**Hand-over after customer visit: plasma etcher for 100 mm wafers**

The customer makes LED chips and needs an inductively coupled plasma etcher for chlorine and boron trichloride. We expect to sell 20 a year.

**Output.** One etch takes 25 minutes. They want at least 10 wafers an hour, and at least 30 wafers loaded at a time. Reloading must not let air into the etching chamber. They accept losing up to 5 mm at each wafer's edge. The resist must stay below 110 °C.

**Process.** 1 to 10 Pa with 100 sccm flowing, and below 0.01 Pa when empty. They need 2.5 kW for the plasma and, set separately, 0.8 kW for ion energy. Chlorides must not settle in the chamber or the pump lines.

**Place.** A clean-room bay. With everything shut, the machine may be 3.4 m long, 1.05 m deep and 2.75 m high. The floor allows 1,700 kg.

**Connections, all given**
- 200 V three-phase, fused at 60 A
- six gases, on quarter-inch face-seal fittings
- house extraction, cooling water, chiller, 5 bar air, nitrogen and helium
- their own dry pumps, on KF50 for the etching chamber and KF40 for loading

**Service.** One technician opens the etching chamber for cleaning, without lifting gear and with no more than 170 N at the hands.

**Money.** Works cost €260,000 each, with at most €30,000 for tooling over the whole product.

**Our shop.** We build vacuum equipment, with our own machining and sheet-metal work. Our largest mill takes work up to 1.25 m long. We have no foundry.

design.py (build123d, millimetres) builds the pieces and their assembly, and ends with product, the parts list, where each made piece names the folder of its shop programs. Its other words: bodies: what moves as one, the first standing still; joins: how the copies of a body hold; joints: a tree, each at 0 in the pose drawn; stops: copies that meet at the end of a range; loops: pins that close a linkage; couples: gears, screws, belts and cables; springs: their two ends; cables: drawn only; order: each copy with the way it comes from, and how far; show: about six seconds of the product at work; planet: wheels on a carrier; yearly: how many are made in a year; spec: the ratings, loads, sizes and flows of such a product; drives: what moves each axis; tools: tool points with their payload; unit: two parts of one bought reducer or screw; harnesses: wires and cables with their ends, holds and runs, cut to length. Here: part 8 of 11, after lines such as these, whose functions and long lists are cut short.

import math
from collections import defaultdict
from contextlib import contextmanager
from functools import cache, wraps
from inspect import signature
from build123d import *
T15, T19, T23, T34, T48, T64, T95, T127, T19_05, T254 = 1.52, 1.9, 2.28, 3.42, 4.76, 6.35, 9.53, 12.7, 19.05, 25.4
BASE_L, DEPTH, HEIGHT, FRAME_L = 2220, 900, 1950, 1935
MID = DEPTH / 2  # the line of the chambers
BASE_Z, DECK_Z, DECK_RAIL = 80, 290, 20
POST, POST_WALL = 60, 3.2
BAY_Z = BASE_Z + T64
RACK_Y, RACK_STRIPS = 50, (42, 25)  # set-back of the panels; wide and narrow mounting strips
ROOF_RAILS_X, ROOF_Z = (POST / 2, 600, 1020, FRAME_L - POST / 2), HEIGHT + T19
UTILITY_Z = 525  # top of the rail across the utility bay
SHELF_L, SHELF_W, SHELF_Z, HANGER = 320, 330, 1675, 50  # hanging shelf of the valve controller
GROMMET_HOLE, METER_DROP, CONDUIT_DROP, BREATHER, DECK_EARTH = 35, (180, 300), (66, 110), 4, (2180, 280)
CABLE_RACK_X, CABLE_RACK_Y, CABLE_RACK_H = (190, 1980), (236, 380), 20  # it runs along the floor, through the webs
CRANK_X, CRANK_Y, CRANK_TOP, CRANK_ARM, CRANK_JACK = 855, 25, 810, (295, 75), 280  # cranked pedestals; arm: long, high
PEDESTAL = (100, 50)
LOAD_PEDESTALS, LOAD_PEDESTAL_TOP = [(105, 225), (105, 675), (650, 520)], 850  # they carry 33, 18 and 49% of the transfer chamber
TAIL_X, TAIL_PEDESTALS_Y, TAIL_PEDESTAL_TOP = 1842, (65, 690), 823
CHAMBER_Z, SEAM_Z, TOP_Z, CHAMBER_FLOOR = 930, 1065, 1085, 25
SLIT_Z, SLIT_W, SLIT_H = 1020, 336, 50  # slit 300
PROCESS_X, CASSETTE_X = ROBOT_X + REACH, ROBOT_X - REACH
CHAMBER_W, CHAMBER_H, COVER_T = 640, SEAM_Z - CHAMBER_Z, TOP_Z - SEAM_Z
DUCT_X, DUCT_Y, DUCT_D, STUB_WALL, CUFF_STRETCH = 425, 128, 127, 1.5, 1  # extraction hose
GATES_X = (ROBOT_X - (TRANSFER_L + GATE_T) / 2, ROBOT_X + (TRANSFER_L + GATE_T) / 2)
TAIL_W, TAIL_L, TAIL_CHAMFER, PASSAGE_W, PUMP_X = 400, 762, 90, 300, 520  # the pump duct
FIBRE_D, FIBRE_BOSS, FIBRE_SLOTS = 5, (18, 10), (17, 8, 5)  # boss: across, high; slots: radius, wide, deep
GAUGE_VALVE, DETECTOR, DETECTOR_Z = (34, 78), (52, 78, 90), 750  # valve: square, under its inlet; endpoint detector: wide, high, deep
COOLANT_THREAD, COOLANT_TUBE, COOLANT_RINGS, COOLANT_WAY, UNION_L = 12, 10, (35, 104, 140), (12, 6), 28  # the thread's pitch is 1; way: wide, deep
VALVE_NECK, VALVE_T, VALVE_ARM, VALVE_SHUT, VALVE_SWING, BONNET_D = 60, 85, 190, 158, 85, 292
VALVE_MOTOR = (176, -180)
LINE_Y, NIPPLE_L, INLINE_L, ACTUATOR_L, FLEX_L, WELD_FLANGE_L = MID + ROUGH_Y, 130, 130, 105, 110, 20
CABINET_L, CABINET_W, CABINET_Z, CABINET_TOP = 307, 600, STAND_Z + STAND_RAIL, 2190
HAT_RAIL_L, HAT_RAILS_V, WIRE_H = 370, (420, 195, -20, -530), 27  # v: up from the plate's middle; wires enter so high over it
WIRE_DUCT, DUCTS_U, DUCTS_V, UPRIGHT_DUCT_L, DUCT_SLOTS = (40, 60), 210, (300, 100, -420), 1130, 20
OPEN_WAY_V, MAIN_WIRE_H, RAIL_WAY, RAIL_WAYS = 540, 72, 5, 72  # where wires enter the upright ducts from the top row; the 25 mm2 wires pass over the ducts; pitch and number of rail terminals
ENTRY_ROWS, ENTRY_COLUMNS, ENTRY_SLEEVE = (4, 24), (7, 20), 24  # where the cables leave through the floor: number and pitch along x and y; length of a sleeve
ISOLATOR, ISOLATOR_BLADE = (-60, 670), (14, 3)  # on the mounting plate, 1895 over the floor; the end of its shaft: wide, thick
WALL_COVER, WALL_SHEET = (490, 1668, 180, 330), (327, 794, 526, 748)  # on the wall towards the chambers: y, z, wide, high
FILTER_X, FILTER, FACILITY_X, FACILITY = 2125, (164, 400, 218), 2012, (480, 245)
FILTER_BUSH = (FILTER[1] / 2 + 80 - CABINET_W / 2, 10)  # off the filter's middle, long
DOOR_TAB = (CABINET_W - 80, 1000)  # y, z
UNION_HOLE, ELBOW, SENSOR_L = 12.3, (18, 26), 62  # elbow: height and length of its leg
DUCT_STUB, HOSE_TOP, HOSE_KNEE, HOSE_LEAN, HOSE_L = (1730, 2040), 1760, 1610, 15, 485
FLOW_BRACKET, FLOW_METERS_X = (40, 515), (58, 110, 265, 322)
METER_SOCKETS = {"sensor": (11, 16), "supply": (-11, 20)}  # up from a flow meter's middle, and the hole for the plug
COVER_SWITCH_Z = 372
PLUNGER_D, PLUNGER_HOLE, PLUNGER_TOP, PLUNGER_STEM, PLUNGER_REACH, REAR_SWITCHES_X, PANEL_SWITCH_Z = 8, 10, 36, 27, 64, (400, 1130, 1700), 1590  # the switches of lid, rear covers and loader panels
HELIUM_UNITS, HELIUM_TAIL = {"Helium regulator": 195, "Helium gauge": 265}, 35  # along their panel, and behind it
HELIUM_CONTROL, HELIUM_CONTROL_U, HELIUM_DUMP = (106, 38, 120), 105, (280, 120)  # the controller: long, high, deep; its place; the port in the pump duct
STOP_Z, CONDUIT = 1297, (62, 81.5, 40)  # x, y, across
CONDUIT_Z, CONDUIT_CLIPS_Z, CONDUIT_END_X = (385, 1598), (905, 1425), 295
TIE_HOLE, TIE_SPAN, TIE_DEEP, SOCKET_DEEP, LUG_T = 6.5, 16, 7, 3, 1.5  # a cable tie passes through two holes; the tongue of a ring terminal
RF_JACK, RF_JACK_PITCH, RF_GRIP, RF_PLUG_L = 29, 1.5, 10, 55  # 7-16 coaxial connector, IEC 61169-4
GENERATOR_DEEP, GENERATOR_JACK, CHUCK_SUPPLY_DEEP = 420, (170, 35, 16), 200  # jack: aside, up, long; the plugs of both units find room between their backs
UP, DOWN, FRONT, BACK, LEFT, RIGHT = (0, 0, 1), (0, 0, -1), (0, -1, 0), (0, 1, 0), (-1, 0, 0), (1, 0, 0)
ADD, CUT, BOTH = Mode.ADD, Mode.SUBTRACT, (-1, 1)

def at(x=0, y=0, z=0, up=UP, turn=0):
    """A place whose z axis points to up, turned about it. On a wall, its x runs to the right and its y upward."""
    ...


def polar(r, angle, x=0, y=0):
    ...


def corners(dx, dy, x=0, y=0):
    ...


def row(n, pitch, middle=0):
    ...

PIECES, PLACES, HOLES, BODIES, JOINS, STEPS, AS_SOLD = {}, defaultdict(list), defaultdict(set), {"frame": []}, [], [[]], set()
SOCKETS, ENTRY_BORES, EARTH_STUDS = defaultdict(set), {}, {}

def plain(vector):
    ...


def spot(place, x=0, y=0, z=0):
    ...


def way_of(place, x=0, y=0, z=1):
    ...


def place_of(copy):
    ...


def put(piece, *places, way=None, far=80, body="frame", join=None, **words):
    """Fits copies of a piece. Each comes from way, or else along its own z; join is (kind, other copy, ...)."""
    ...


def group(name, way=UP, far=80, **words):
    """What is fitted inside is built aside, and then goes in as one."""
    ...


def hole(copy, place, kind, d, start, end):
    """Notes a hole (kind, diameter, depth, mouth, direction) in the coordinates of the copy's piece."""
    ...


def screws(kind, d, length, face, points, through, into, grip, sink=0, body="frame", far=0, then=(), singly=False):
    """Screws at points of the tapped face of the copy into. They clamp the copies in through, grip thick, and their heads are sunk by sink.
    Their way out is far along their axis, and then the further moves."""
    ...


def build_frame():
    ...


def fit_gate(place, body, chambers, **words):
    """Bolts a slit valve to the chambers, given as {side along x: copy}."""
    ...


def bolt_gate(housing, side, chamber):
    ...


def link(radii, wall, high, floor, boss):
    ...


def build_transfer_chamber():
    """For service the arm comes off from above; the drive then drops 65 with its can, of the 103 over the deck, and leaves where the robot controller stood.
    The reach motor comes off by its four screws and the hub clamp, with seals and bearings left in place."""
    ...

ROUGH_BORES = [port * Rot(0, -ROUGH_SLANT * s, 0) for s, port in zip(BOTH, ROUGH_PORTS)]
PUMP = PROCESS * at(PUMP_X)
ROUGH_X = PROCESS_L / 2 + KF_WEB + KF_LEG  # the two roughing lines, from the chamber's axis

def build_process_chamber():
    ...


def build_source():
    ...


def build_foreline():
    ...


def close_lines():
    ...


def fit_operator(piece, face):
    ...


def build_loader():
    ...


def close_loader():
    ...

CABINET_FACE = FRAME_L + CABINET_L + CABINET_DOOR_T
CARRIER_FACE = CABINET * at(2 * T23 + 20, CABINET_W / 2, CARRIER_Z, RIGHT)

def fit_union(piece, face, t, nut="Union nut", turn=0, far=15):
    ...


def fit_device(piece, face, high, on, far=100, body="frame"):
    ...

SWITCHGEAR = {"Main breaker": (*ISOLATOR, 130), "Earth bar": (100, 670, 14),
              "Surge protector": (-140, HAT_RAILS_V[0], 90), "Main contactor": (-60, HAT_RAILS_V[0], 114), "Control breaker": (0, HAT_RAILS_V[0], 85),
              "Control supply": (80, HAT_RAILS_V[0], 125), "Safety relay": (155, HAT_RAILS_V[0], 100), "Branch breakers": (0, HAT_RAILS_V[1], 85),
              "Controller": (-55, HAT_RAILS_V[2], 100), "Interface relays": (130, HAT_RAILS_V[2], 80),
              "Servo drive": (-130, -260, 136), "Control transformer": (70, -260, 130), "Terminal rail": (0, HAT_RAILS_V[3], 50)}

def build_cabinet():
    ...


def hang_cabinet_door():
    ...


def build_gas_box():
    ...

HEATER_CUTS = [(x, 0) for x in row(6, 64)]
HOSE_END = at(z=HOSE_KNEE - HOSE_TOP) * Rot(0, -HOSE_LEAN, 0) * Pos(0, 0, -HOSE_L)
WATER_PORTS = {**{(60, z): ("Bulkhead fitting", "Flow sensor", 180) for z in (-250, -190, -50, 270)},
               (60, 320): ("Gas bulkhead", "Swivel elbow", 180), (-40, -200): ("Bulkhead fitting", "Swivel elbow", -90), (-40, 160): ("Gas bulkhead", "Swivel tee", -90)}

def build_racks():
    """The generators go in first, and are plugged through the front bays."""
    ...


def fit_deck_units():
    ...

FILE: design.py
def fit_frame():
    case = put("Valve controller", at(163, 12, SHELF_Z, FRONT), far=350)
    screws("Button", 4, 8, at(175, 210, SHELF_Z, DOWN), corners(120, 140)[::3], ["Shelf-1"], case, T23)
    face = at(SHELF_L - 5, 40, 1798)
    screws("Button", 4, 12, face * at(up=RIGHT), [(0, 17), (0, 29)], [put("Cable hanger", face, way=FRONT)], "Shelf hanger-1", T48)
    top = at(DUCT_X, DUCT_Y, HOSE_TOP)
    with group("extraction hose", path=[[0, 0, -33], [0, -300, 0]]):
        hose = put("Extraction hose", top)
        put("Hose clip", top * Pos(0, 0, -20), join=("clamp", hose))
        put("Hose clip", top * HOSE_END * Pos(0, 0, 45), way=way_of(HOSE_END, z=-1), join=("clamp", hose))
    JOINS.append([hose, "Duct stub-1", "press"])  # the cuff is stretched over the stub, under the upper clip
    seat = at(POST, 22, STOP_Z)
    screws("Button", 5, 8, seat * at(0, 20, 0, RIGHT), [(0, z) for z in row(2, 70)], [put("Stop bracket", seat, way=RIGHT)], "Front left post-1", T19)
    fit_operator("Stop button", seat * at(37, up=FRONT))
    for z in CONDUIT_CLIPS_Z:
        clip = put("Conduit clip", at(*CONDUIT[:2], z), way=BACK, far=20)
        screws("Button", 5, 8, place_of(clip) * at(-32, POST - CONDUIT[1], 0, BACK), [(0, 0)], [clip], "Front left post-1", 3)
    fit_device("Cover switch", at(CRANK_X - PEDESTAL[0] / 2, CRANK_Y + 18, COVER_SWITCH_Z, LEFT), 44, "Cranked pedestal-1", 10)
    fit_device("Cover switch", at(TAIL_X - 12, TAIL_PEDESTALS_Y[0] - POST / 2, COVER_SWITCH_Z, FRONT), 44, "Tail pedestal-1")
    put("Plunger switch", *[at(x, DEPTH - POST, HEIGHT - POST / 2, FRONT) for x in REAR_SWITCHES_X], path=[[0, -80, 0], [0, 0, -100], [0, 300, 0]])  # pressed in by the rear covers
    face = at(CRANK_X + PEDESTAL[0] / 2, DEPTH - CRANK_Y, DETECTOR_Z, BACK)
    screws("Button", 4, 8, face, [(14, 37), (36, -37)], [put("Endpoint detector", face, far=120)], "Cranked pedestal-2", 2)
    fit_device("Work lamp", at(ROOF_RAILS_X[1], MID, HEIGHT - POST, DOWN), 500, "Roof rail-2")
    face = at(BASE_L - 130, DEPTH - POST - 100, UTILITY_Z + 345, LEFT)
    box = put("Water box", face, way=RIGHT, far=200)
    screws("Cap", 6, 10, at(BASE_L - POST / 2, DEPTH - POST, UTILITY_Z + 345, FRONT), [(0, z) for z in row(2, 560)], [box], "Post-3", T19)
    for port, (piece, *behind) in WATER_PORTS.items():
        fit_union(piece, face * Pos(*port), T19, *behind)


def build_helium_panel():
    face = at(TAIL_X, TAIL_PEDESTALS_Y[1] + POST / 2, 683, BACK)
    with group("helium panel", BACK, 350):
        panel = put("Helium panel", face)
        for piece, u in HELIUM_UNITS.items():
            put(piece, face * Pos(u, 0, T23))
            put("Panel nut", face * at(u, up=DOWN))
        seat = face * Pos(HELIUM_CONTROL_U, 0)
        screws("Button", 4, 8, seat, [(u, 0) for u in row(2, 80)], [panel], put("Helium controller", seat, way=FRONT), T23)
    screws("Button", 5, 8, face, [(0, z) for z in row(2, 44)], [panel], "Tail pedestal-2", T23)


# ======================================================================== order of assembly
build_frame()
build_foreline()
fit_deck_units()
with group("process chamber", path=[[0, 0, 650], [-30, 0, 0], [0, -1200, 0]]):
    build_process_chamber()
put("Jack nut", *[at(TAIL_X, y, CHAMBER_Z) for y in TAIL_PEDESTALS_Y])
fit_gate(at(GATES_X[1], MID, SLIT_Z), "process gate", {1: "Process chamber-1"}, path=[[-30, 0, 0], [0, 0, 200], [0, -900, 0]])
with group("transfer chamber", path=[[0, 0, 300], [0, -20, 0], [-900, 0, 0]]):
    build_transfer_chamber()
bolt_gate("Gate body-1", -1, "Transfer chamber-1")
close_lines()
build_source()
fit_frame()
fit_gate(at(GATES_X[0], MID, SLIT_Z, DOWN), "cassette gate", {1: "Transfer chamber-1"}, way=LEFT, far=200)
build_helium_panel()
build_gas_box()
build_cabinet()
build_loader()
build_racks()
hang_cabinet_door()
close_loader()


# ======================================================================== wiring: ends, holds and harnesses
HARNESSES = []
PLUGS = {  # how far each stands out of its socket, and its width and height; a round one has no height
    "M8": (30, 11, 0), "M12": (40, 15, 0), "M12 power": (46, 18, 0), "M17": (52, 21, 0), "M23": (64, 28, 0), "M40": (90, 46, 0), "push-pull": (34, 12, 0), "barrel": (24, 9.5, 0), "SMA": (14, 8, 0),
    "D-sub 9": (34, 31, 15), "D-sub 15": (34, 39, 15), "D-sub 25": (34, 53, 15), "RJ45": (22, 13.5, 13), "HDMI": (30, 20, 10), "USB-A": (24, 16, 8), "USB-B": (24, 12, 11),
    "C13": (44, 25, 17), "C19": (52, 34, 27), "pluggable 3.81 3": (10, 12, 11), "pluggable 5.08 6": (10, 30, 15)}
TAILS = {"ferrule": 5, "fork": 11, "ring M6": 11, "screw": 2, "solder": 1, "weld": 1, "lead": 0, "fitting": 0}  # the same for single ends
WIRE_D = {0.25: 1.45, 0.5: 2.1, 0.75: 2.33, 1: 2.57, 1.5: 2.99, 2.5: 3.66, 4: 4.2, 6: 4.78, 10: 6.11, 25: 8.74}  # by mm2
BEND, DRESSED_BEND = 10, 2.8  # the radius that a run is cut for, in diameters of its thickest member


def point_on(copy, x=0, y=0, z=0):
    return spot(place_of(copy), x, y, z)


def coiled(place, r, turns, pitch, steps=8):
    return [spot(place, *polar(r, 360 * k / steps), pitch * k / steps) for k in range(round(steps * turns) + 1)]


class Station:
    """An end or a hold of a harness. The free cable begins at point, along way; a bundle that lies on a face stands half its thickness off it."""

    def __init__(self, label, words, point, way, face=(0, 0, 0)):
        self.label, self.words, self.point, self.way, self.face = label, words, Vector(point), Vector(way).normalized(), Vector(face)
        self.is_end = "out" in words


def socket(copy, mouth, wide, high=0):
    local = place_of(copy).inverse() * mouth
    SOCKETS[copy.rpartition("-")[0]].add((wide, high, spot(local), way_of(local, 1, 0, 0), way_of(local)))


def end(copy, by, mouth, turns=None, **words):
    """An end on a copy: it comes out along the z of mouth, and its pins stand along the x. The cable leaves an angled plug the way that turns says."""
    length, wide, high = (TAILS[by], 0, 0) if by in TAILS else PLUGS.get(by) or PLUGS[by.rpartition(" ")[0]]
    if turns:
        mouth = Plane(spot(mouth), Vector(turns).cross(Vector(way_of(mouth))), way_of(mouth)).location
    words = {"on": copy, "by": by, "at": spot(mouth), "out": way_of(mouth), "row": way_of(mouth, 1, 0, 0), **words}
    if wide:
        socket(copy, mouth, wide - 3, high and high - 3)
        words["keyed"] = "the same number on plug and socket"
    if turns:
        return Station(copy, {**words, "exit": plain(turns)}, Vector(spot(mouth, z=0.6 * length)) + Vector(turns) * (wide / 2), turns)
    return Station(copy, words, spot(mouth, z=length), way_of(mouth))


def end_on(copy, by, x=0, y=0, z=0, up=UP, turn=0, **words):
    """The same, placed in the piece's own frame."""
    return end(copy, by, place_of(copy) * at(x, y, z, up, turn), **words)


def union(copy, **words):
    return end_on(copy, "fitting", z=UNION_L - 8, **words)


def swivel(copy, side=1, **words):
    return end_on(copy, "fitting", side * ELBOW[1], 0, ELBOW[0], (side, 0, 0), **words)


def earth_ring(name):
    screw, face = EARTH_STUDS[name]
    way = way_of(face, 1, 0, 0)
    return Station(name + " earth", {"on": screw, "by": "ring M6", "at": spot(face), "out": way, "row": way_of(face)}, spot(face, TAILS["ring M6"], 0, 3), way)


def rf_plug(k, on):
    tail = place_of(f"RF plug-{k}") * Pos(0, 0, RF_PLUG_L - RF_GRIP)
    return Station(on, {"on": on, "drawn": f"RF plug-{k}", "by": "7-16", "at": spot(tail), "out": way_of(tail)}, spot(tail), way_of(tail))


def tie(copy, point, face, along, *behind):
    """A cable tie through two holes in the copy, and in the sheets behind it."""
    for side in BOTH:
        for sheet in (copy, *behind):
            hole(sheet, Plane(point, along, face).location * Pos(0, side * TIE_SPAN / 2), "tie", TIE_HOLE, -1, TIE_DEEP)
    return Station("tie", {"tie": copy}, point, along, face)


def lashed(copy, point, face, along):
    """A long tie round a pipe or post."""
    return Station("tie", {"tie": copy}, point, along, face)


def stuck(copy, point, face, along, by="glue"):
    """A bonded tie mount, where no hole may be drilled; or a turn of glass tape."""
    return Station("mount", {"by": by, "on": copy}, point, along, face)


def grip(copy, point, along):
    return Station("grip", {"by": copy}, point, along)


def fork(point, along):
    return Station("fork", {}, point, along)


def across(diameters):
    return sum(diameters) if len(diameters) < 3 else 1.2 * math.hypot(*diameters)


def turning(a, b):
    """The tangent of half the angle between two ways."""
    return math.tan(math.radians(a.get_angle(b)) / 2)


def laid(start, out, corners, finish, back, radius):
    """The length of a cable that leaves start along out, rounds the corners, and comes into finish against back; and points on it."""
    first, last = start, finish
    for _ in range(6):  # the straights out of both ends make room for their bends
        ahead, behind = (*corners, last)[0] - first, (first, *corners)[-1] - last
        first = start + out * min(radius * turning(out, ahead), ahead.length / 2)
        last = finish + back * min(radius * turning(back, behind), behind.length / 2)
    spots = [start, *[first] * ((first - start).length > 1), *corners, *[last] * ((last - finish).length > 1), finish]
    legs = [b - a for a, b in zip(spots, spots[1:])]
    half = [0, *[turning(a, b) + 1e-6 for a, b in zip(legs, legs[1:])], 0]
    length, points = sum(leg.length for leg in legs), []
    for k, (a, b) in enumerate(zip(legs, legs[1:]), 1):
        r = min(radius, a.length / (half[k - 1] + half[k]), b.length / (half[k] + half[k + 1]))
        a, b, angle = a.normalized(), b.normalized(), 2 * math.atan(half[k])
        length -= r * (2 * half[k] - angle)
        points += [spots[k] - a * (r * half[k]), spots[k] + (b - a) * (r * half[k] * math.tan(angle / 4) / 2 / math.sin(angle / 2)), spots[k] + b * (r * half[k])]
    kept = [start]
    for point in points:
        if min((point - kept[-1]).length, (point - finish).length) > radius / 5:
            kept.append(point)
    return length, kept[1:]


class Harness:
    """A tree of runs, and the cables and wires in it. A way is a row of ends and holds; between them stand the corners that the fitter leads it round,
    and a number for the length that it has to spare. Where ... stands, it goes on through runs that are already laid."""

    def __init__(self, name, after):
        self.name, self.after, self.runs, self.members = name, after, {}, []
        HARNESSES.append(self)

    def lay(self, *way, **words):
        last, corners, spare = None, [], 0
        for item in way:
            if isinstance(item, Station):
                if last and (item, last) not in self.runs:
                    self.runs.setdefault((last, item), (corners, spare, words))
                last, corners, spare = item, [], 0
            elif item is ...:
                last = None
            elif isinstance(item, tuple):
                corners.append(Vector(item))
            else:
                spare = item
        return [item for item in way if isinstance(item, Station)]

    def cable(self, kind, cores, *way, pin=1, **words):
        """cores is {net: amps}, in the order of the pins at both ends; at the first end they begin with pin."""
        self.lay(*way, **words)
        self.members.append((way[0], way[-1], [kind[1]], kind, cores, pin))

    def wires(self, mm2, colour, cores, *way, pin=1, **words):
        self.lay(*way, **words)
        self.members.append((way[0], way[-1], [WIRE_D[mm2]] * len(cores), (mm2, colour), cores, pin))

    def between(self, a, b, before=None):
        if a is b:
            return [a]
        for run in self.runs:
            if a in run and before not in run and (rest := self.between(run[run[0] is a], b, a)):
                return [a, *rest]

    def straighten(self, station):
        """Where only two runs meet, they become one, with a corner there."""
        meeting = [run for run in self.runs if station in run]
        if len(meeting) == 2:
            a, b = (run[run[0] is station] for run in meeting)
            (before, _, first), (behind, _, second) = map(self.runs.pop, meeting)
            corners = [*before[::1 if meeting[0][0] is a else -1], station.point, *behind[::1 if meeting[1][1] is b else -1]]
            self.runs[a, b] = corners, 0, first if (a.point - station.point).length > (b.point - station.point).length else second

    def entry(self):
        names, counts, bundles = {}, defaultdict(int), defaultdict(list)
        for station in dict.fromkeys(station for run in self.runs for station in run):
            counts[station.label] += 1
            names[station] = station.label.lower().replace(" ", "_") + f"_{counts[station.label]}" * (counts[station.label] > 1 or not station.is_end)
        cables, wires = [], []
        for a, b, diameters, kind, cores, pin in self.members:
            way = self.between(a, b)
            for key in (*way, *map(frozenset, zip(way, way[1:]))):
                bundles[key] += diameters
            if isinstance(kind[0], str):
                listed_cores = [[net, str(k + pin), str(k + 1), "green-yellow" if net == "PE" else kind[2][k], amps] for k, (net, amps) in enumerate(cores.items())]
                cables.append({"kind": kind[0], "d": kind[1], "from": names[a], "to": names[b], **({"cores": listed_cores} if cores else {})})
            else:
                mm2, colour = kind
                wires += [[net, f"{names[a]}.{k + pin}", f"{names[b]}.{k + 1}", f"{mm2} mm2 {'green-yellow' if net == 'PE' else colour}", amps] for k, (net, amps) in enumerate(cores.items())]
        places = {station: station.point + station.face * (across(bundles[station]) / 2 + 0.3) for station in names}
        runs = []
        for (a, b), (corners, spare, words) in self.runs.items():
            bundle, dressed = bundles[frozenset((a, b))], "dressed" in words
            ahead, behind = (*corners, places[b])[0] - places[a], (places[a], *corners)[-1] - places[b]
            out, back = (s.way if s.is_end or s.way.dot(toward) > 0 else -s.way for s, toward in ((a, ahead), (b, behind)))
            length, points = laid(places[a], out, corners, places[b], back, (DRESSED_BEND if dressed else BEND) * max(bundle))
            tied = {"cover": "ties"} if len(bundle) > 2 and not (a.is_end or b.is_end or dressed) else {}
            runs.append({"via": [names[a], math.ceil(length + spare), *[[round(v, 1) for v in p] for p in (corners if dressed else points)], names[b]], **tied, **words})
        return {"name": self.name, "after": self.after, "ends": {names[s]: s.words for s in names if s.is_end},
                "holds": {names[s]: {**s.words, "at": plain(places[s]), "along": plain(s.way)} for s in names if not s.is_end}, "runs": runs, "wires": wires, "cables": cables}


# ======================================================================== wiring: cables and circuits
# Supplies: 3 x 200 V, 60 A from the building at the terminal box of the mains filter, through main breaker and main contactor to the branch breakers and the terminal rail;
#   100 V from the control transformer, behind a fuse terminal of 5 A (computer, chuck supply, work lamp); 24 V, 4 x 6 A from the control supply, which is fed ahead of the contactor.
#   Air 5 bar and purge gas 2 bar at the facility panel. Earth: mains filter, earth bar, terminal rail, and from there door, deck, loader and chamber, each on a stud of its own;
#   the lid is bonded to the chamber. Power, heaters, the loader's feed and signals each have a lane on the cable rack.
# Source coil: source generator (200 V 23 A), RG-217, source match. Electrode: bias generator (200 V 8 A), RG-214, bias match, strap and rod; back through plasma, chamber and shield.
#   Chuck: chuck supply, 2 x 1500 V on push-pull plugs with 5 kV inserts, through the filter in the bias match and two contacts to its poles.
#   Motors of the source match, its fans and the two coil fans: the lid's control cable (24 V). Motors of the bias match: the bias generator (24 V).
# Turbo rotor: pump controller (200 V 5 A). Robot turn and reach: robot controller (200 V 3 A). Elevator motor, brake and encoder: servo drive (200 V 3 A).
#   Pump controller, generators, chuck supply and robot controller take their orders from one bus, which starts at the remote box on the wall.
# Pendulum: valve controller (24 V), which reads the process gauge and the extraction probe. Jackets, wall heaters and the pendulum valve's heaters: temperature controllers (200 V).
# Gates, pins, roughing, backing, purge, gauge, helium and vent valves: the valve manifolds (24 V), one tube each. Gas valves: the pilot manifold, which also feeds the flow controllers,
#   and shuts all gas valves when the exhaust switch or a cover of the gas box opens.
# Remote box on the wall (24 V): gauges, pressure switches, end switches of pendulum, process gate and pins, helium controller, endpoint detector, pump fan, lid, valve manifolds.
# Remote box in the loader (24 V): vacuum and tray sensors, the cassette gate's reed switches, the elevator's limit switches, monitor, and the fascia's buttons, lamp and buzzer.
# Flow sensors: flow meters (24 V), which lock the generators out. Filter fans: terminal rail (200 V). Door switch of the cabinet: safety relay.
# Stop loop, two channels A and B: safety relay, front button, left, right and rear covers, the loader's panels and button. It drops the contactor and the valves' 24 V.
#   The load door's safety switch has the relay's second zone, which takes the torque off the elevator, lets its brake fall in, and keeps the cassette gate shut.
#   The lid's switch, its cut-out and the coil fans' stall signals close the lock loop, which runs with the bus through generators and chuck supply.
MAINS_CORES, SENSOR_CORES, MOTOR_CORES = ("brown", "blue", "black"), ("brown", "white", "blue", "black"), ("black", "brown", "grey", "black", "white", "blue")
DIN_47100 = ("white", "brown", "green", "yellow", "grey", "pink", "blue", "red", "black", "violet", "orange", "turquoise")
SOURCE_CORD, POWER_CORD, LIGHT_CORD = ("black 3x10 cable", 14.5, MAINS_CORES), ("black 3x1.5 cable", 7.1, MAINS_CORES), ("black 3x0.75 cable", 5.7, MAINS_CORES)
PANEL_CORD, HEATER_LEAD = ("black 2x1.5 cable", 6.9, MAINS_CORES), ("white 4x0.5 silicone cable, one pair type K", 5.7, ("brown", "blue", "green", "white"))
SENSOR_CABLE, SUPPLY_CABLE = ("black 4x0.25 screened cable", 5.3, SENSOR_CORES), ("black 4x0.75 screened cable", 6.9, SENSOR_CORES)
PAIRED_CABLE, TRUNK_CABLE, LID_CABLE = ("black 6x0.25 screened cable", 6.1, DIN_47100), ("grey 8x0.75 screened cable", 9, DIN_47100), ("grey 12x0.25 screened cable", 7.9, DIN_47100)
SERVO_CABLE, TURBO_CABLE = ("black 6x0.75 screened cable", 8.1, MOTOR_CORES), ("black 12x0.75 screened cable", 10.7, DIN_47100)
ROBOT_MOTOR_CABLE, ROBOT_SIGNAL_CABLE = ("grey 4x0.5 screened robot cable", 6.2, MOTOR_CORES), ("grey 6x0.14 screened robot cable", 5, DIN_47100)
HOT_CABLE, CHUCK_CABLE = ("black 4x0.25 screened silicone cable", 5.3, SENSOR_CORES), ("red 2x0.25 screened silicone cable, 5 kV", 6, ("red", "white"))

METER_CABLE, SWITCH_CABLE = ("black 3x0.25 cable", 4.4, MAINS_CORES), ("black 4x0.25 cable", 4.7, SENSOR_CORES)
ETHERNET, SOURCE_COAX, BIAS_COAX, FIBRE = ("Cat6", 6), ("black coax RG-217", 13.8), ("black coax RG-214", 10.8), ("grey fibre in a steel sheath", FIBRE_D)
PILOT_TUBE, AIR_TUBE, AIR_MAIN, PURGE_TUBE = ("yellow PU hose 4x2.5", 4), ("yellow PU hose 6x4", 6), ("blue PU hose 10x6.5", 10), ("white PFA hose 10x8", 10)
SIGNAL = 0.02  # amps
CIRCUITS = {  # the branch breakers from front to rear: amps drawn, mm2; C32 for the source, C10 for bias and pump, C2 for the fans, else C6
    "source": (23, 10), "bias": (8, 1.5), "pump": (5, 1.5), "robot": (3, 1.5), "heaters 1": (3.7, 1.5), "heaters 2": (3.7, 1.5), "meters": (3, 1.5), "fans": (0.2, 1.5),
    "transformer": (2.5, 1.5), "servo": (3, 1.5)}
PE = {"PE": 0}


def phases(circuit):
    """The comb busbar deals the three phases out in turn."""
    k = 2 * list(CIRCUITS).index(circuit)
    return {f"{circuit} L{(k + pole) % 3 + 1}": CIRCUITS[circuit][0] for pole in (0, 1)}


def signals(name, *cores):
    return {f"{name} {core}": SIGNAL for core in cores}


def supply(amps, plus="+24V"):
    return {plus: amps, "0V": amps}


def sensor(name, amps=0.05, first="out", second="out 2"):
    """Pins 1 to 4 of an M8 or M12 socket, IEC 60947-5-2."""
    return {"+24V": amps, f"{name} {second}": SIGNAL, "0V": amps, f"{name} {first}": SIGNAL}


def stop_loop(before, behind):
    return signals("stop", f"A{before}", f"A{behind}", f"B{before}", f"B{behind}")


def motor(name, amps):
    return {**{f"{name} {phase}": amps for phase in "UVW"}, **PE}


def encoder(name):
    return {**supply(0.15, name + " +5V"), **signals(name, "data+", "data-", "clock+", "clock-")}


def heater(name, watts):
    return {f"{name} switched": watts / 200, f"{name} return": watts / 200, f"{name} K+": 0, f"{name} K-": 0}


def hundred_volts(amps, live="100V"):
    return {live: amps, "100V N": amps}


BUS = {**signals("bus", "A", "B", "common"), **signals("lock", "out", "back")}
VALVE_BUS = {"+24V valves": 0.5, "valve bus A": SIGNAL, "0V": 1.6, "valve bus B": SIGNAL, "+24V gate": 0.1, "+24V": 1}
FIELD = {  # the terminal rail from front to rear: cable or mm2, cores, and row and column in the cable entry. Jumpers join ways of one net
    "source": (SOURCE_CORD, phases("source") | PE, (1, 0)), "bias": (POWER_CORD, phases("bias") | PE, (2, 0)), "pump": (POWER_CORD, phases("pump") | PE, (0, 0)),
    "robot": (LIGHT_CORD, phases("robot") | PE, (0, 1)), "heaters 1": (PANEL_CORD, phases("heaters 1"), (1, 1)), "heaters 2": (PANEL_CORD, phases("heaters 2"), (2, 1)),
    "meters": (PANEL_CORD, phases("meters"), (0, 2)), "chuck": (LIGHT_CORD, hundred_volts(0.6) | PE, (1, 2)), "deck earth": (10, PE, (2, 2)),
    "computer": (LIGHT_CORD, hundred_volts(2.5) | PE, (1, 3)), "loader earth": (10, PE, (2, 3)), "chamber earth": (10, PE, (0, 3)),
    "lamp": (LIGHT_CORD, hundred_volts(0.15, "100V lamp") | PE, (0, 5)), "fans": (LIGHT_CORD, phases("fans") | PE, None), "door earth": (4, PE, None),
    "remote": (TRUNK_CABLE, {"+24V": 4, "0V": 4.6, "+24V valves": 0.5, "+24V gate": 0.1} | stop_loop(2, 6), (0, 4)),
    "stop": (SENSOR_CABLE, stop_loop(0, 1), (1, 5)), "cover": (SWITCH_CABLE, stop_loop(1, 2), (0, 6)),
    "loader": (TRUNK_CABLE, supply(2) | signals("load door", 1, 2) | stop_loop(6, 9), (2, 5)),
    "flow": (METER_CABLE, supply(0.4) | signals("water", "low"), (2, 6)),  # behind a fuse terminal of 1 A
    "pressure": (SUPPLY_CABLE, {"+24V": 2.4, "pressure bus A": SIGNAL, "0V": 2.4, "pressure bus B": SIGNAL}, (1, 6))}


# ======================================================================== wiring: cabinet
ABOVE, BELOW = 1, -1
CABINET_OPEN_AT, ALL_STANDS = "Door switch-3", "@fascia"  # the steps after which the cabinet is wired, and the harnesses are drawn through the machine
# A tube whose fitting is shut in later is pushed in as that is fitted, and hangs out until its harness is laid.


def on_plate(u, v, w=WIRE_H):
    return spot(CARRIER_FACE, u, v, w)


def ways(piece, side, u, n=1, pitch=0, w=WIRE_H, bore=None, **words):
    """Ferrules in n ways above or below a device, the first of them u from the middle of the mounting plate."""
    _, v, high = SWITCHGEAR[piece]
    mouth = at(*on_plate(u + (n - 1) * pitch / 2, v + side * high / 2, w), (0, 0, side)) * Rot(0, 0, 90 * side)
    if w != WIRE_H:
        for x in row(n, pitch):
            socket(piece + "-1", mouth * Pos(x, 0), bore or min(0.6 * pitch or 4, 11))
    return end(piece + "-1", "ferrule", mouth, **({"pitch": pitch} if n > 1 else {}), **words)


def rail_pitch(name):
    return RAIL_WAY * (2 if FIELD[name][0] in (SOURCE_CORD, 10) else 1)


def rail(name, side, first=0, n=None):
    """The ways of a field cable on the terminal rail."""
    before = sum(len(FIELD[other][1]) * rail_pitch(other) for other in list(FIELD)[:list(FIELD).index(name)])
    return ways("Terminal rail", side, before + (first + 0.5) * rail_pitch(name) - RAIL_WAYS * RAIL_WAY / 2, n or len(FIELD[name][1]), rail_pitch(name))


def entry_sleeve(d, k, column):
    x, y = row(*ENTRY_ROWS)[k], row(*ENTRY_COLUMNS)[column]
    ENTRY_BORES[x, y] = d
    return grip("Cable entry-1", point_on("Cable entry-1", x, y, -ENTRY_SLEEVE / 2), DOWN)


def from_rail(harness, name, *way, **words):
    """A field cable or earth wire, from its ways on the rail through its sleeve in the cabinet's floor."""
    kind, cores, place = FIELD[name]
    start = [rail(name, BELOW), *([entry_sleeve(WIRE_D.get(kind) or kind[1], *place)] if place else [])]
    return harness.wires(kind, "", cores, *start, *way, **words) if kind in WIRE_D else harness.cable(kind, cores, *start, *way, **words)


def ducted(name, side, w, connections):
    """Wires that lie w over the plate in the upright duct of one side and in the level ducts; each leaves by the slot next to its terminal."""
    harness, levels, lead = Harness(name, CABINET_OPEN_AT), defaultdict(lambda: defaultdict(list)), 24
    for mm2, colour, cores, a, b in connections:
        harness.wires(mm2, colour, cores, a, ..., b)
        for terminal in (a, b):
            u, v, out = spot(CARRIER_FACE.inverse(), *terminal.point)
            up = terminal.way.Z
            level = up * min(up * level for level in (OPEN_WAY_V, *DUCTS_V) if up * (level - v) > 0)
            slot = max(-160, min(160, DUCT_SLOTS * round(u / DUCT_SLOTS)))
            levels[round(level)][slot].append((on_plate(slot, level, w), on_plate(slot, level - up * 26, min(out, 45)), on_plate(u, v + up * 8, out), terminal))
    upright = {v: fork(on_plate(side * DUCTS_U, v + (lead + 10) * (1 if v < 0 else -1), w), UP) for v in sorted(levels)}
    harness.lay(*upright.values(), dressed=True, **{"in": f"Upright duct-{1 + (side > 0)}"})
    for v, slots in levels.items():
        forks = {slot: fork(on_plate(slot + side * lead, v, w), BACK) for slot in sorted(slots, reverse=side > 0)}
        harness.lay(upright[v], on_plate(side * DUCTS_U, v, w), next(iter(forks.values())), dressed=True)
        for a, b in zip(forks, list(forks)[1:]):
            harness.lay(forks[a], forks[b], dressed=True, **({"in": f"Level duct-{DUCTS_V.index(v) + 1}"} if v in DUCTS_V and abs(a - b) > 2 * DUCT_SLOTS else {}))
        for slot, branches in slots.items():
            for branch in branches:
                harness.lay(forks[slot], *branch, dressed=True)
        for station in (upright[v], *forks.values()):
            harness.straighten(station)


def breaker(circuit, pole=0, n=2):
    return ways("Branch breakers", BELOW, row(2 * len(CIRCUITS), 17.8)[2 * list(CIRCUITS).index(circuit) + pole], n, 17.8)


def relay(side, k, n, **words):
    return ways("Safety relay", side, row(9, 5, SWITCHGEAR["Safety relay"][0])[k], n, 5, **words)


def plc(k, n):
    return ways("Controller", ABOVE, row(30, 250 / 30, SWITCHGEAR["Controller"][0])[k], n, 250 / 30)


def interface(k, n):
    return ways("Interface relays", ABOVE, row(16, 6.25, SWITCHGEAR["Interface relays"][0])[k], n, 6.25)


def control_supply(side, k, n=2):
    return ways("Control supply", side, row(8, 85 / 8, SWITCHGEAR["Control supply"][0])[k], n, 85 / 8)


def earth_bar(k, side=BELOW):
    return ways("Earth bar", side, row(6, 20, SWITCHGEAR["Earth bar"][0])[k])


def some(name, first, n):
    """Some cores of a field cable, and their ways above the rail."""
    return dict(list(FIELD[name][1].items())[first:first + n]), rail(name, ABOVE, first, n)


def wire_mains():
    def lines(stage, amps=45, n=3):
        return {f"{stage}L{k + 1}": amps for k in range(n)}

    def link(name, mm2, cores, *way):
        return Harness(name, CABINET_OPEN_AT).wires(mm2, "black 600 V", cores, *way, dressed=True)

    main, contactor = ISOLATOR[0] - 25, SWITCHGEAR["Main contactor"][0] - 20  # their first poles
    for name, cores, y, terminal in (("Mains leads", lines("mains "), -8, ways("Main breaker", ABOVE, main, 3, 25)), ("Mains earth", PE, 14, earth_bar(0, ABOVE))):
        bush = end_on("Mains filter-1", "lead", 0, FILTER_BUSH[0] + y, -FILTER_BUSH[1], DOWN, pitch=10)
        link(name, 25, cores, bush, (FILTER_X, bush.point.Y, 2125), (terminal.point.X, terminal.point.Y, 2040), terminal)
    link("Contactor feed", 25, lines(""), ways("Main breaker", BELOW, main, 3, 25), on_plate(-60, 570), on_plate(-60, 505, MAIN_WIRE_H), ways("Main contactor", ABOVE, contactor, 3, 20, MAIN_WIRE_H))
    link("Busbar feed", 25, lines("switched "), ways("Main contactor", BELOW, contactor, 3, 20, MAIN_WIRE_H), ways("Branch breakers", ABOVE, contactor, 3, 20, MAIN_WIRE_H))
    link("Surge tap", 10, lines("", 0), ways("Main breaker", BELOW, main, 3, 25, 9, 6), on_plate(-60, 572, 9), on_plate(-149, 505), ways("Surge protector", ABOVE, -167, 3, 18))
    link("Surge earth", 10, PE, earth_bar(1), on_plate(70, 635), on_plate(45, 585, 90), on_plate(-113, 540, 90), on_plate(-113, 500), ways("Surge protector", ABOVE, -113))
    link("Control tap", 2.5, lines("", 2.6, 2), ways("Main breaker", BELOW, main + 25, 2, 25, 48, 3), on_plate(-47.5, 580, 48), on_plate(0, 560, 48), on_plate(0, 500), ways("Control breaker", ABOVE, -8.9, 2, 17.8))
    link("Control feed", 1.5, lines("control ", 2.6, 2), ways("Control breaker", BELOW, -8.9, 2, 17.8), on_plate(0, DUCTS_V[0], 20), on_plate(40, DUCTS_V[0], 20), on_plate(40, DUCTS_V[0] + 25, 24), control_supply(BELOW, 0))
    ducted("Mains wires", -1, 20, [
        *[(10, "black 600 V", *some("source", pole, 1), breaker("source", pole, 1)) for pole in (0, 1)],
        *[(mm2, "black 600 V", *some(name, 0, 2), breaker(name)) for name, (_, mm2) in CIRCUITS.items() if name in FIELD and name != "source"],
        (1.5, "black 600 V", phases("transformer"), breaker("transformer"), ways("Control transformer", BELOW, 40, 2, 20)),
        (1.5, "black 600 V", phases("servo"), breaker("servo"), ways("Servo drive", BELOW, -144, 2, 7)),
        (1.5, "red", hundred_volts(3.3), ways("Control transformer", BELOW, 80, 2, 20), rail("chuck", ABOVE, 0, 2)),
        (0.75, "red", {"100V": 0.15}, rail("computer", ABOVE, 0, 1), interface(0, 1)),
        (0.75, "red", *some("lamp", 0, 1), interface(1, 1))])


def wire_controls():
    def deck(piece, side, u, n, pitch):
        return ways(piece, side, u, n, pitch, 45)  # the upper row of terminals

    ducted("Control wires", 1, 42, [
        (10, "", PE, earth_bar(5), rail("chamber earth", ABOVE)), (1.5, "", PE, earth_bar(3), control_supply(BELOW, 2, 1)), (1.5, "", PE, earth_bar(4), deck("Servo drive", BELOW, -144, 1, 0)),
        *[(0.75, "blue", *connection) for connection in (
            (supply(1.8), control_supply(ABOVE, 0), plc(28, 2)), (supply(1), control_supply(ABOVE, 2), relay(ABOVE, 0, 2)),
            (supply(4.4), control_supply(ABOVE, 4), rail("remote", ABOVE, 0, 2)), (supply(4.4), control_supply(ABOVE, 6), rail("loader", ABOVE, 0, 2)),
            (*some("stop", 0, 1), relay(ABOVE, 2, 1)), (*some("stop", 2, 1), relay(ABOVE, 3, 1)), (*some("loader", 5, 1), relay(ABOVE, 4, 1)), (*some("loader", 7, 1), relay(ABOVE, 5, 1)),
            (*some("loader", 2, 2), relay(ABOVE, 6, 2)), (*some("remote", 2, 2), relay(BELOW, 7, 2)),
            (supply(0.3, "contactor coil") | signals("mirror", "in"), relay(BELOW, 0, 3), ways("Main contactor", ABOVE, -80, 3, 10, 12)),
            (signals("mirror", "out"), ways("Main contactor", ABOVE, -40), interface(4, 1)), (signals("safety", "start"), interface(5, 1), relay(BELOW, 3, 1)),
            (signals("torque off", 1, 2), relay(BELOW, 4, 2), deck("Servo drive", BELOW, -124, 2, 5)), (supply(0.4), plc(4, 2), deck("Servo drive", BELOW, -136, 2, 5)),  # the last feeds the brake
            (signals("safety", "state"), relay(BELOW, 6, 1), plc(25, 1)), (signals("coil", "lamp", "start") | {"0V": 2 * SIGNAL}, plc(20, 3), interface(10, 3)),
            (*some("flow", 2, 1), plc(17, 1)), (*some("pressure", 1, 1), plc(12, 1)), (*some("pressure", 3, 1), plc(14, 1)))]])
    plate = "Mounting plate-1"
    Harness("Door switch", CABINET_OPEN_AT).cable(SENSOR_CABLE, signals("cabinet door", "A out", "A back", "B out", "B back"), relay(ABOVE, 2, 4, w=80), on_plate(175, 600, 80),
                                                  tie(plate, on_plate(190, 725, 0), RIGHT, UP), stuck("Cabinet roof-1", (2040, 420, CABINET_TOP - T34), DOWN, FRONT),
                                                  stuck("Cabinet roof-1", (2060, 200, CABINET_TOP - T34), DOWN, FRONT), end_on("Door switch-3", "lead", -12, 0, 18, LEFT))
    Harness("Servo bus", CABINET_OPEN_AT).cable(ETHERNET, {}, plc_socket(0), on_plate(-165, -28, 225), on_plate(-122, -150, 235), on_plate(-122, -235.5, 235), servo_socket(3))

    door, inside = Harness("Cabinet door", "Cabinet hinge leaf-3"), CABINET_FACE - T19
    loop = door.lay(tie("Cabinet floor-1", (2110, 470, CABINET_Z + T34), UP, RIGHT), (2195, 480, 440), (2170, 490, 700), (2228, 505, 850), 40,
                    tie("Fascia tab-5", (EARTH_STUDS["door"][1].position.X, DOOR_TAB[0], DOOR_TAB[1] - 40), FRONT, UP), cover="spiral")
    from_rail(door, "fans", (1987, 420, 440), loop[0], ..., loop[-1], (2228, 490, 1030), *[stuck("Cabinet door-1", (inside, 470, z), LEFT, UP) for z in (1230, 1520, 1810)], (2240, 440, 2000), fan_terminals(2, 1))
    from_rail(door, "door earth", (1987, 435, 440), loop[0], ..., loop[-1], earth_ring("door"))
    Harness("Door fans", "Lock tongue-1").cable(*FIELD["fans"][:2], fan_terminals(2, -1), (2225, 170, 2000), *[stuck("Cabinet door-1", (inside, 170, z), LEFT, DOWN) for z in (1780, 1420, 1060, 700)],
                                                (2225, 170, 540), fan_terminals(1, -1))


def plc_socket(k):
    return end_on("Controller-1", "RJ45", row(2, 20, -100)[k], -8, 78, fitted_in_place=True)


def servo_socket(k):
    return end_on("Servo drive-1", "RJ45", 8, row(4, 23, -10)[k], 170, turn=90, fitted_in_place=True)


def fan_terminals(k, side):
    return end_on(f"Filter fan-{k}", "ferrule", 60 * side, -20, -56, (side, 0, 0), pitch=6)


# ======================================================================== wiring: base
LANES = {"heaters": 256, "power": 288, "loader": 322, "signals": 355}  # y on the cable rack
PORTS = {"foot": [at(u, -60, 24, FRONT) for u in row(5, 24)], "face": [at(u, v, 42) for v in (25, -25) for u in row(4, 32.5)],  # of a remote box
         "left": [at(-65, v, 24, LEFT) for v in row(5, 22)], "right": [at(65, v, 24, RIGHT) for v in row(5, 22)]}


def port(box, side, k, pins=4, **words):
    return end(f"Remote inputs-{box}", "M17 8" if (side, k) == ("foot", 0) else f"M12 {pins}", place_of(f"Remote inputs-{box}") * PORTS[side][k], **words)


def lane(name, *places):
    return [tie("Cable rack-1", (x, LANES[name], BAY_Z + CABLE_RACK_H), UP, LEFT) for x in places]


def on_deck(x, y, along):
    return tie("Deck-1", (x, y, DECK_Z), UP, along)


def on_wall(y, z, along=DOWN):
    """On the cabinet's wall towards the chambers."""
    if z < WALL_SHEET[1] + WALL_SHEET[3] / 2:
        return tie("Wall sheet-1", (FRAME_L - T15, y, z), LEFT, along, "Cabinet shell-1")
    return tie("Cabinet shell-1", (FRAME_L, y, z), LEFT, along)


def behind_generator(piece, by, x, z, **words):
    return end(piece + "-1", by, at(x, DEPTH - RACK_Y - GENERATOR_DEEP, z, FRONT), **words)


def behind_chuck_supply(by, x, z=205, **words):
    return end("Chuck supply-1", by, at(x, RACK_Y + CHUCK_SUPPLY_DEEP, z, BACK), **words)


def beside_pump_controller(by, y, z, **words):
    return end("Pump controller-1", by, at(1787, y, z, RIGHT), **words)


def controller_terminals(k, zone=True):
    """The lower row takes heater and thermocouple, the upper one the supply."""
    return end_on(f"Temperature controller-{k}", "fork", 0, -12 if zone else 14, -70, DOWN, pitch=9)


def wire_power():
    power = Harness("Power", ALL_STANDS)
    drop, *ties = power.lay(fork((2050, 262, 250), DOWN), *lane("power", 1930, 1795, 1600, 1350, 1100, 900, 620, 450))
    from_rail(power, "source", drop, ..., ties[6], 15, behind_generator("Source generator", "M40 3", 370, 195, turns=RIGHT))
    from_rail(power, "bias", drop, ..., ties[2], (1450, 290, 200), behind_generator("Bias generator", "C19", 1450, 200))
    from_rail(power, "robot", drop, ..., ties[5], (760, 290, 160), (728, 180, 200), (728, 180, 350), (660, 260, 350), end("Robot controller-1", "C13", at(548, 260, 350, RIGHT)))
    from_rail(power, "chuck", drop, ..., ties[7], (330, 300, 140), (250, 345, 205), 30, behind_chuck_supply("C13", 250))
    for name, chain, way in (("heaters 1", range(6, 0, -1), (ties[1], (1715, 288, 145), (1680, 200, 145))), ("heaters 2", range(12, 6, -1), (ties[1], (1715, 288, 170), (1680, 200, 234))),
                             ("meters", (16, 14, 15, 13), (drop, (2050, 262, 190), (2120, 200, 200)))):
        terminals = [controller_terminals(k, False) for k in chain]
        from_rail(power, name, drop, ..., *way, 40, terminals[0])
        for a, b in zip(terminals, terminals[1:]):
            power.wires(1, "black", FIELD[name][1], a, *[plain(t.point + Vector(0, 25, 0)) for t in (a, b)], b, dressed=True)
    from_rail(Harness("Pump supply", ALL_STANDS), "pump", (2024, 240, 325), beside_pump_controller("C13", 250, 325))
    from_rail(Harness("Deck earth", ALL_STANDS), "deck earth", (2072, 280, 330), (2130, 280, 296), earth_ring("deck"))
    Harness("Turbo motor", "Fan-1").cable(TURBO_CABLE, motor("turbo", 6) | signals("turbo", "hall 1", "hall 2", "hall 3", "+5V", "common", "thermistor 1", "thermistor 2"),
                                          beside_pump_controller("M23 12", 272, 385, turns=BACK), (1826, 470, 388),
                                          end("Turbo pump case-1", "M23 12", at(*polar(110, 45, PROCESS_X + PUMP_X, MID), 388, (*polar(1, 45), 0)), turns=(*polar(1, -45), 0)))


def wire_heaters():
    heaters = Harness("Heaters", ALL_STANDS)
    combs = [point_on(f"Temperature controller-{k + 1}")[0] for k in range(len(HEATER_CUTS))]
    drop, *ties = heaters.lay(fork((770, 165, 255), DOWN), (770, 165, 190), (790, 256, 125), *lane("heaters", 920, 1100, *[x - 70 for x in combs]))
    deck = heaters.lay(on_deck(1420, 108, LEFT), on_deck(1180, 120, LEFT), on_deck(960, 165, LEFT), (870, 165, 345), (770, 165, 345), drop)
    zones = []
    for s, (elbow, nipple, valve, bellows), side, turn in ((-1, (1, 1, 2, 1), 225, 270), (1, (4, 3, 4, 2), 315, 335)):  # the halves that carry the leads, and where these leave
        x = PROCESS_X + s * ROUGH_X

        def around(r, z, angle=side):
            return *polar(r, angle, x, LINE_Y), z

        def lead(copy, r, z, angle=side):
            return end(copy, "lead", at(*around(r, z, angle), (*polar(1, angle), 0)))

        upper = stuck(f"Valve jacket-{valve}", around(53, 780, turn), (*polar(1, turn), 0), DOWN, "tape")
        lower = stuck(f"Bellows jacket-{bellows}", around(86, 523), (*polar(1, side), 0), DOWN, "tape")
        heaters.lay(upper, around(90, 640), lower, *([(690, 110, 400), (770, 165, 345), drop] if s < 0 else [(1520, 95, 440), (1515, 100, 310), deck[0]]))
        zones += [(lead(f"Elbow jacket-{elbow}", 46, 961), 30, around(115, 961), around(115, 870), upper), (lead(f"Nipple jacket-{nipple}", 49, 890), 40, around(95, 890), around(90, 850), upper),
                  (lead(f"Valve jacket-{valve}", 53, 700, turn + 12 * s), 80, around(100, 690, turn + 12 * s), around(100, 600), lower),
                  (lead(f"Bellows jacket-{bellows}", 54, 605, side + 25 * s), 90, around(100, 610, side + 25 * s), around(100, 570, side + 10 * s), lower)]
        front, rear = (end_on(f"Wall heater-{k + s + 2}", "lead", z=16) for k in (0, 1))
        if s < 0:
            zones += [(front, 250, (870, 160, 850), (930, 150, 830), (925, 110, 700), *[tie("Cranked pedestal-1", (880, 75, z), BACK, DOWN) for z in (620, 440)], (850, 130, 370), (770, 165, 345), drop),
                      (rear, 250, (870, 740, 860), (930, 690, 850), (915, 560, 800), stuck("Shield back-1", (918, 490, 680), LEFT, DOWN), (900, 470, 400), on_deck(885, 340, FRONT), (850, 230, 345), (770, 165, 345), drop)]
        else:
            match = stuck("Bias match-1", (1328, 190, 640), RIGHT, DOWN)
            heaters.lay(match, (1335, 130, 480), (1320, 120, 320), deck[1])
            zones += [(front, 250, match), (rear, 250, (1350, 740, 840), (1325, 600, 830), stuck("Shield back-1", (1302, 480, 820), RIGHT, FRONT), (1345, 300, 810), (1335, 200, 760), match)]
    for k, (far, watts, *way) in enumerate(zones):
        near = controller_terminals(k + 1)
        heaters.cable(HEATER_LEAD, heater(f"zone {k + 1}", watts), far, *way, ..., ties[2 + k % len(combs)], (near.point.X, 235, near.point.Z + 10), 25, near)

    meters = Harness("Meters", ALL_STANDS)  # the two heaters of the pendulum valve, and two thermocouples of the turbo pump
    rise = meters.lay(fork((1865, 165, 250), UP), tie("Tail pedestal-1", (TAIL_X, 95, 470), BACK, UP))
    for k, cores, *way in ((13, heater("valve body", 300), (1790, 150, 640), end("Pendulum valve body-1", "lead", at(1740, 200, 785, DOWN))),
                           (14, heater("valve bonnet", 300), (1800, 130, 640), end("Pendulum valve body-1", "lead", at(1770, 140, 785, DOWN))),
                           (15, signals("turbo foot", "K+", "K-"), (1800, 160, 520), (1745, 250, 500), turbo_lead(145, 500)), (16, signals("turbo case", "K+", "K-"), (1790, 160, 530), (1745, 240, 600), turbo_lead(133.5, 600))):
        near = controller_terminals(k)
        meters.cable(HEATER_LEAD, cores, near, 25, (near.point.X, 215, near.point.Z - 10), *[(1865, 200, min(near.point.Z, 170))] * (k > 13), rise[0], ..., rise[1], *way)


def turbo_lead(r, z):
    return end("Turbo pump case-1", "lead", at(*polar(r, 305, PROCESS_X + PUMP_X, MID), z, (*polar(1, 305), 0)))


def wire_signals():
    remote = Harness("Remote feed", ALL_STANDS)
    wall = remote.lay(*[on_wall(290, z, UP) for z in (470, 690, 900, 1060)])
    from_rail(remote, "remote", (2024, 320, 320), (1920, 300, 320), wall[0], ..., wall[-1], port(1, "foot", 0))
    from_rail(remote, "chamber earth", (2024, 300, 335), (1925, 290, 335), wall[0], ..., wall[2], (1900, 290, 1030), earth_ring("chamber"))
    remote.cable(ETHERNET, {}, servo_socket(2), on_plate(-122, -258.5, 235), on_plate(-40, -380, 215), (2070, 320, 560), entry_sleeve(ETHERNET[1], 1, 4), (2048, 320, 305), (1910, 300, 305), wall[0], ..., wall[-1], port(1, "foot", 1))

    harness = Harness("Signals", ALL_STANDS)
    drop, *ties = harness.lay(fork((2045, 355, 250), DOWN), *lane("signals", 1905, 1795, 1500, 1250, 1080, 920, 650, 400, 220))
    wall = harness.lay(*[on_wall(220, z) for z in (1130, 940, 720, 500)], fork((1900, 215, 265), DOWN), (1900, 225, 175), (1885, 350, 150), ties[1])
    clips = [grip(f"Conduit clip-{k}", point_on(f"Conduit clip-{k}"), UP) for k in (1, 2)]
    foot, stop, mouth = fork((62, 100, CONDUIT_Z[0]), UP), fork((*CONDUIT[:2], STOP_Z - 140), UP), fork((CONDUIT_END_X, CONDUIT[1], CONDUIT_Z[1]), RIGHT)
    hanger = tie("Shelf hanger-1", (SHELF_L - 5, 290, 1720), RIGHT, BACK)
    harness.lay(ties[-1], (100, 355, 125), tie("Floor plate-1", (70, 250, BAY_Z), UP, FRONT), (*CONDUIT_DROP, 100), (*CONDUIT_DROP, 330), foot, cover="white sleeve")
    harness.lay(foot, (62, 100, 540), (95, 95, 700), (*CONDUIT[:2], 830), clips[0], stop, clips[1], (*CONDUIT[:2], CONDUIT_Z[1]), mouth, cover="white conduit 30")
    harness.lay(mouth, (358, 76, CONDUIT_Z[1]), (335, 190, 1665), hanger)

    def to_controller(by, x, z):
        return ..., hanger, (326, 420, z), (x, 420, z), end("Valve controller-1", by, at(x, 302, z, BACK), fitted_in_place=True)

    def gauge_cable(k, name, *way):
        harness.cable(HOT_CABLE, sensor(name), port(1, "foot", k), wall[0], ..., pedestal[-1], *way)

    pedestal = harness.lay(ties[5], (815, 355, 125), (812, 400, 230), tie("Deck-1", (812, 310, DECK_Z - T48), DOWN, FRONT), (812, 200, 250), (808, 108, 230), fork((808, 108, 300), UP), *[tie("Cranked pedestal-1", (830, 75, z), BACK, UP) for z in (440, 620)])
    gauge_cable(3, "Pirani", (860, 115, 690), (987, 80, 740), end_on("Pirani gauge-1", "M12 4", z=112))
    gauge_cable(4, "vent pressure", (860, 115, 690), (940, 70, 720), (1020, 60, 820), (1160, 100, 870), stuck("Process chamber-1", (1176, MID - CHAMBER_W / 2, 950), FRONT, UP), (1172, 70, 1030), (1150, 62, 1105),
                end_on("Pressure switch-2", "lead", -16, 0, 22, LEFT))
    from_rail(harness, "cover", drop, ..., pedestal[2], (800, 105, COVER_SWITCH_Z), end_on("Cover switch-1", "lead", -12, 0, 15, LEFT))
    from_rail(harness, "stop", drop, ..., stop, (100, 110, 1230), (97, 120, STOP_Z), stop_contacts(1))
    from_rail(harness, "pressure", drop, *to_controller("M12 4", 230, 1710))
    from_rail(harness, "lamp", drop, ..., hanger, (326, 380, 1740), (400, 380, 1880), tie("Roof-1", (470, 380, HEIGHT), DOWN, RIGHT), end_on("Work lamp-1", "ferrule", -22, 70, 8, LEFT))
    harness.cable(PAIRED_CABLE, {f"pendulum {phase}": 2 for phase in ("A+", "A-", "B+", "B-")}, end("Pendulum valve body-1", "M12 4", pendulum_socket(0)), (1788, 270, 470), (1890, 225, 420), wall[-2], *to_controller("D-sub 15", 170, 1720))
    harness.cable(HOT_CABLE, supply(0.6) | signals("process gauge", "out", "common"), end_on("Process gauge-1", "M12 4", z=140, turns=(0.8, -0.6, 0)),
                  stuck("Top plate-1", (1760, 520, TOP_Z), UP, (0.6, -0.8, 0)), (1860, 330, 1110), (1905, 235, 1060), wall[1], *to_controller("D-sub 9", 110, 1730))
    meters = [end_on(f"Flow meter-{k}", "pluggable 3.81 3", 0, METER_SOCKETS["supply"][0], up=DOWN, fitted_in_place=True) for k in range(len(FLOW_METERS_X), 0, -1)]
    from_rail(harness, "flow", drop, ..., hanger, (326, 380, 1780), (200, 370, 1890), (*METER_DROP, 1905), (*METER_DROP, 2000), tie("Roof-1", (300, 190, ROOF_Z), UP, (0.4, -0.9, 0)), meters[0])
    for a, b in zip(meters, meters[1:]):
        harness.cable(*FIELD["flow"][:2], a, *[plain(m.point + m.way * 40) for m in (a, b)], b)

    # The bus: remote box, pump controller, bias generator, source generator, chuck supply, robot controller
    harness.cable(PAIRED_CABLE, BUS, port(1, "foot", 2, 5), wall[0], ..., wall[3], (1900, 205, 425), beside_pump_controller("D-sub 9", 205, 425))
    harness.cable(PAIRED_CABLE, BUS, beside_pump_controller("D-sub 9", 205, 370), (1885, 205, 370), wall[-2], ..., ties[1], (1660, 340, 190), behind_generator("Bias generator", "D-sub 9", 1660, 215))
    harness.cable(PAIRED_CABLE, BUS, behind_generator("Bias generator", "D-sub 9", 1600, 215), (1600, 335, 215), (1570, 355, 135), ties[2], ..., ties[7], (290, 340, 150), behind_generator("Source generator", "D-sub 9", 280, 160))
    Harness("Chuck bus", ALL_STANDS).cable(PAIRED_CABLE, BUS, behind_generator("Source generator", "D-sub 9", 200, 240), (200, 340, 240), (420, 335, 235), 30, behind_chuck_supply("D-sub 9", 420, 225))
    left = LOAD_PEDESTALS[2][0] - PEDESTAL[0] / 2
    turns = [stuck("Load pedestal-3", (left, y, 650), LEFT, UP) for y in row(3, TIE_SPAN, LOAD_PEDESTALS[2][1])]
    coil = coiled(at(left - 84, turns[0].point.Y, 650, FRONT), 84, 2.5, -TIE_SPAN)  # its spare length
    Harness("Robot bus", ALL_STANDS).cable(PAIRED_CABLE, BUS, behind_chuck_supply("D-sub 9", 480, 165), 30, (480, 330, 165), (640, 262, 185), (735, 262, 190), (735, 222, 260), (735, 222, 335), on_deck(680, 370, (-0.5, 0.87, 0)),
                                           (570, 470, 330), tie("Load pedestal-3", (left, turns[1].point.Y, 500), LEFT, UP), turns[0], *coil[1:8], turns[1], *coil[9:16], turns[2], *coil[17:], (440, 540, 480), (500, 460, 375),
                                           end("Robot controller-1", "D-sub 9", at(500, 360, 375, BACK)))

    hanger_top = point_on("Cable hanger-1", z=T48)[2]
    Harness("Extraction probe", "@extraction hose").cable(
        SUPPLY_CABLE, sensor("extraction"), end("Valve controller-1", "M12 4", at(235, 302, 1835, BACK)), (235, 385, 1835), (325, 385, 1845), tie("Shelf hanger-1", (SHELF_L - 5, 230, 1850), RIGHT, FRONT), (325, 42, 1850),
        *[stuck("Cable hanger-1", (x, 40, hanger_top), UP, RIGHT, "tape") for x in (430, 610)], (690, 50, 1790), (700, 90, 1650), (590, 120, 1615), end("Extraction hose-1", "lead", at(DUCT_X + DUCT_D / 2 + 5, DUCT_Y, 1675, RIGHT)))

def pendulum_socket(k):
    return PUMP * at(row(2, 36, VALVE_MOTOR[0])[k], VALVE_MOTOR[1], -VALVE_NECK - VALVE_T - 200, DOWN)
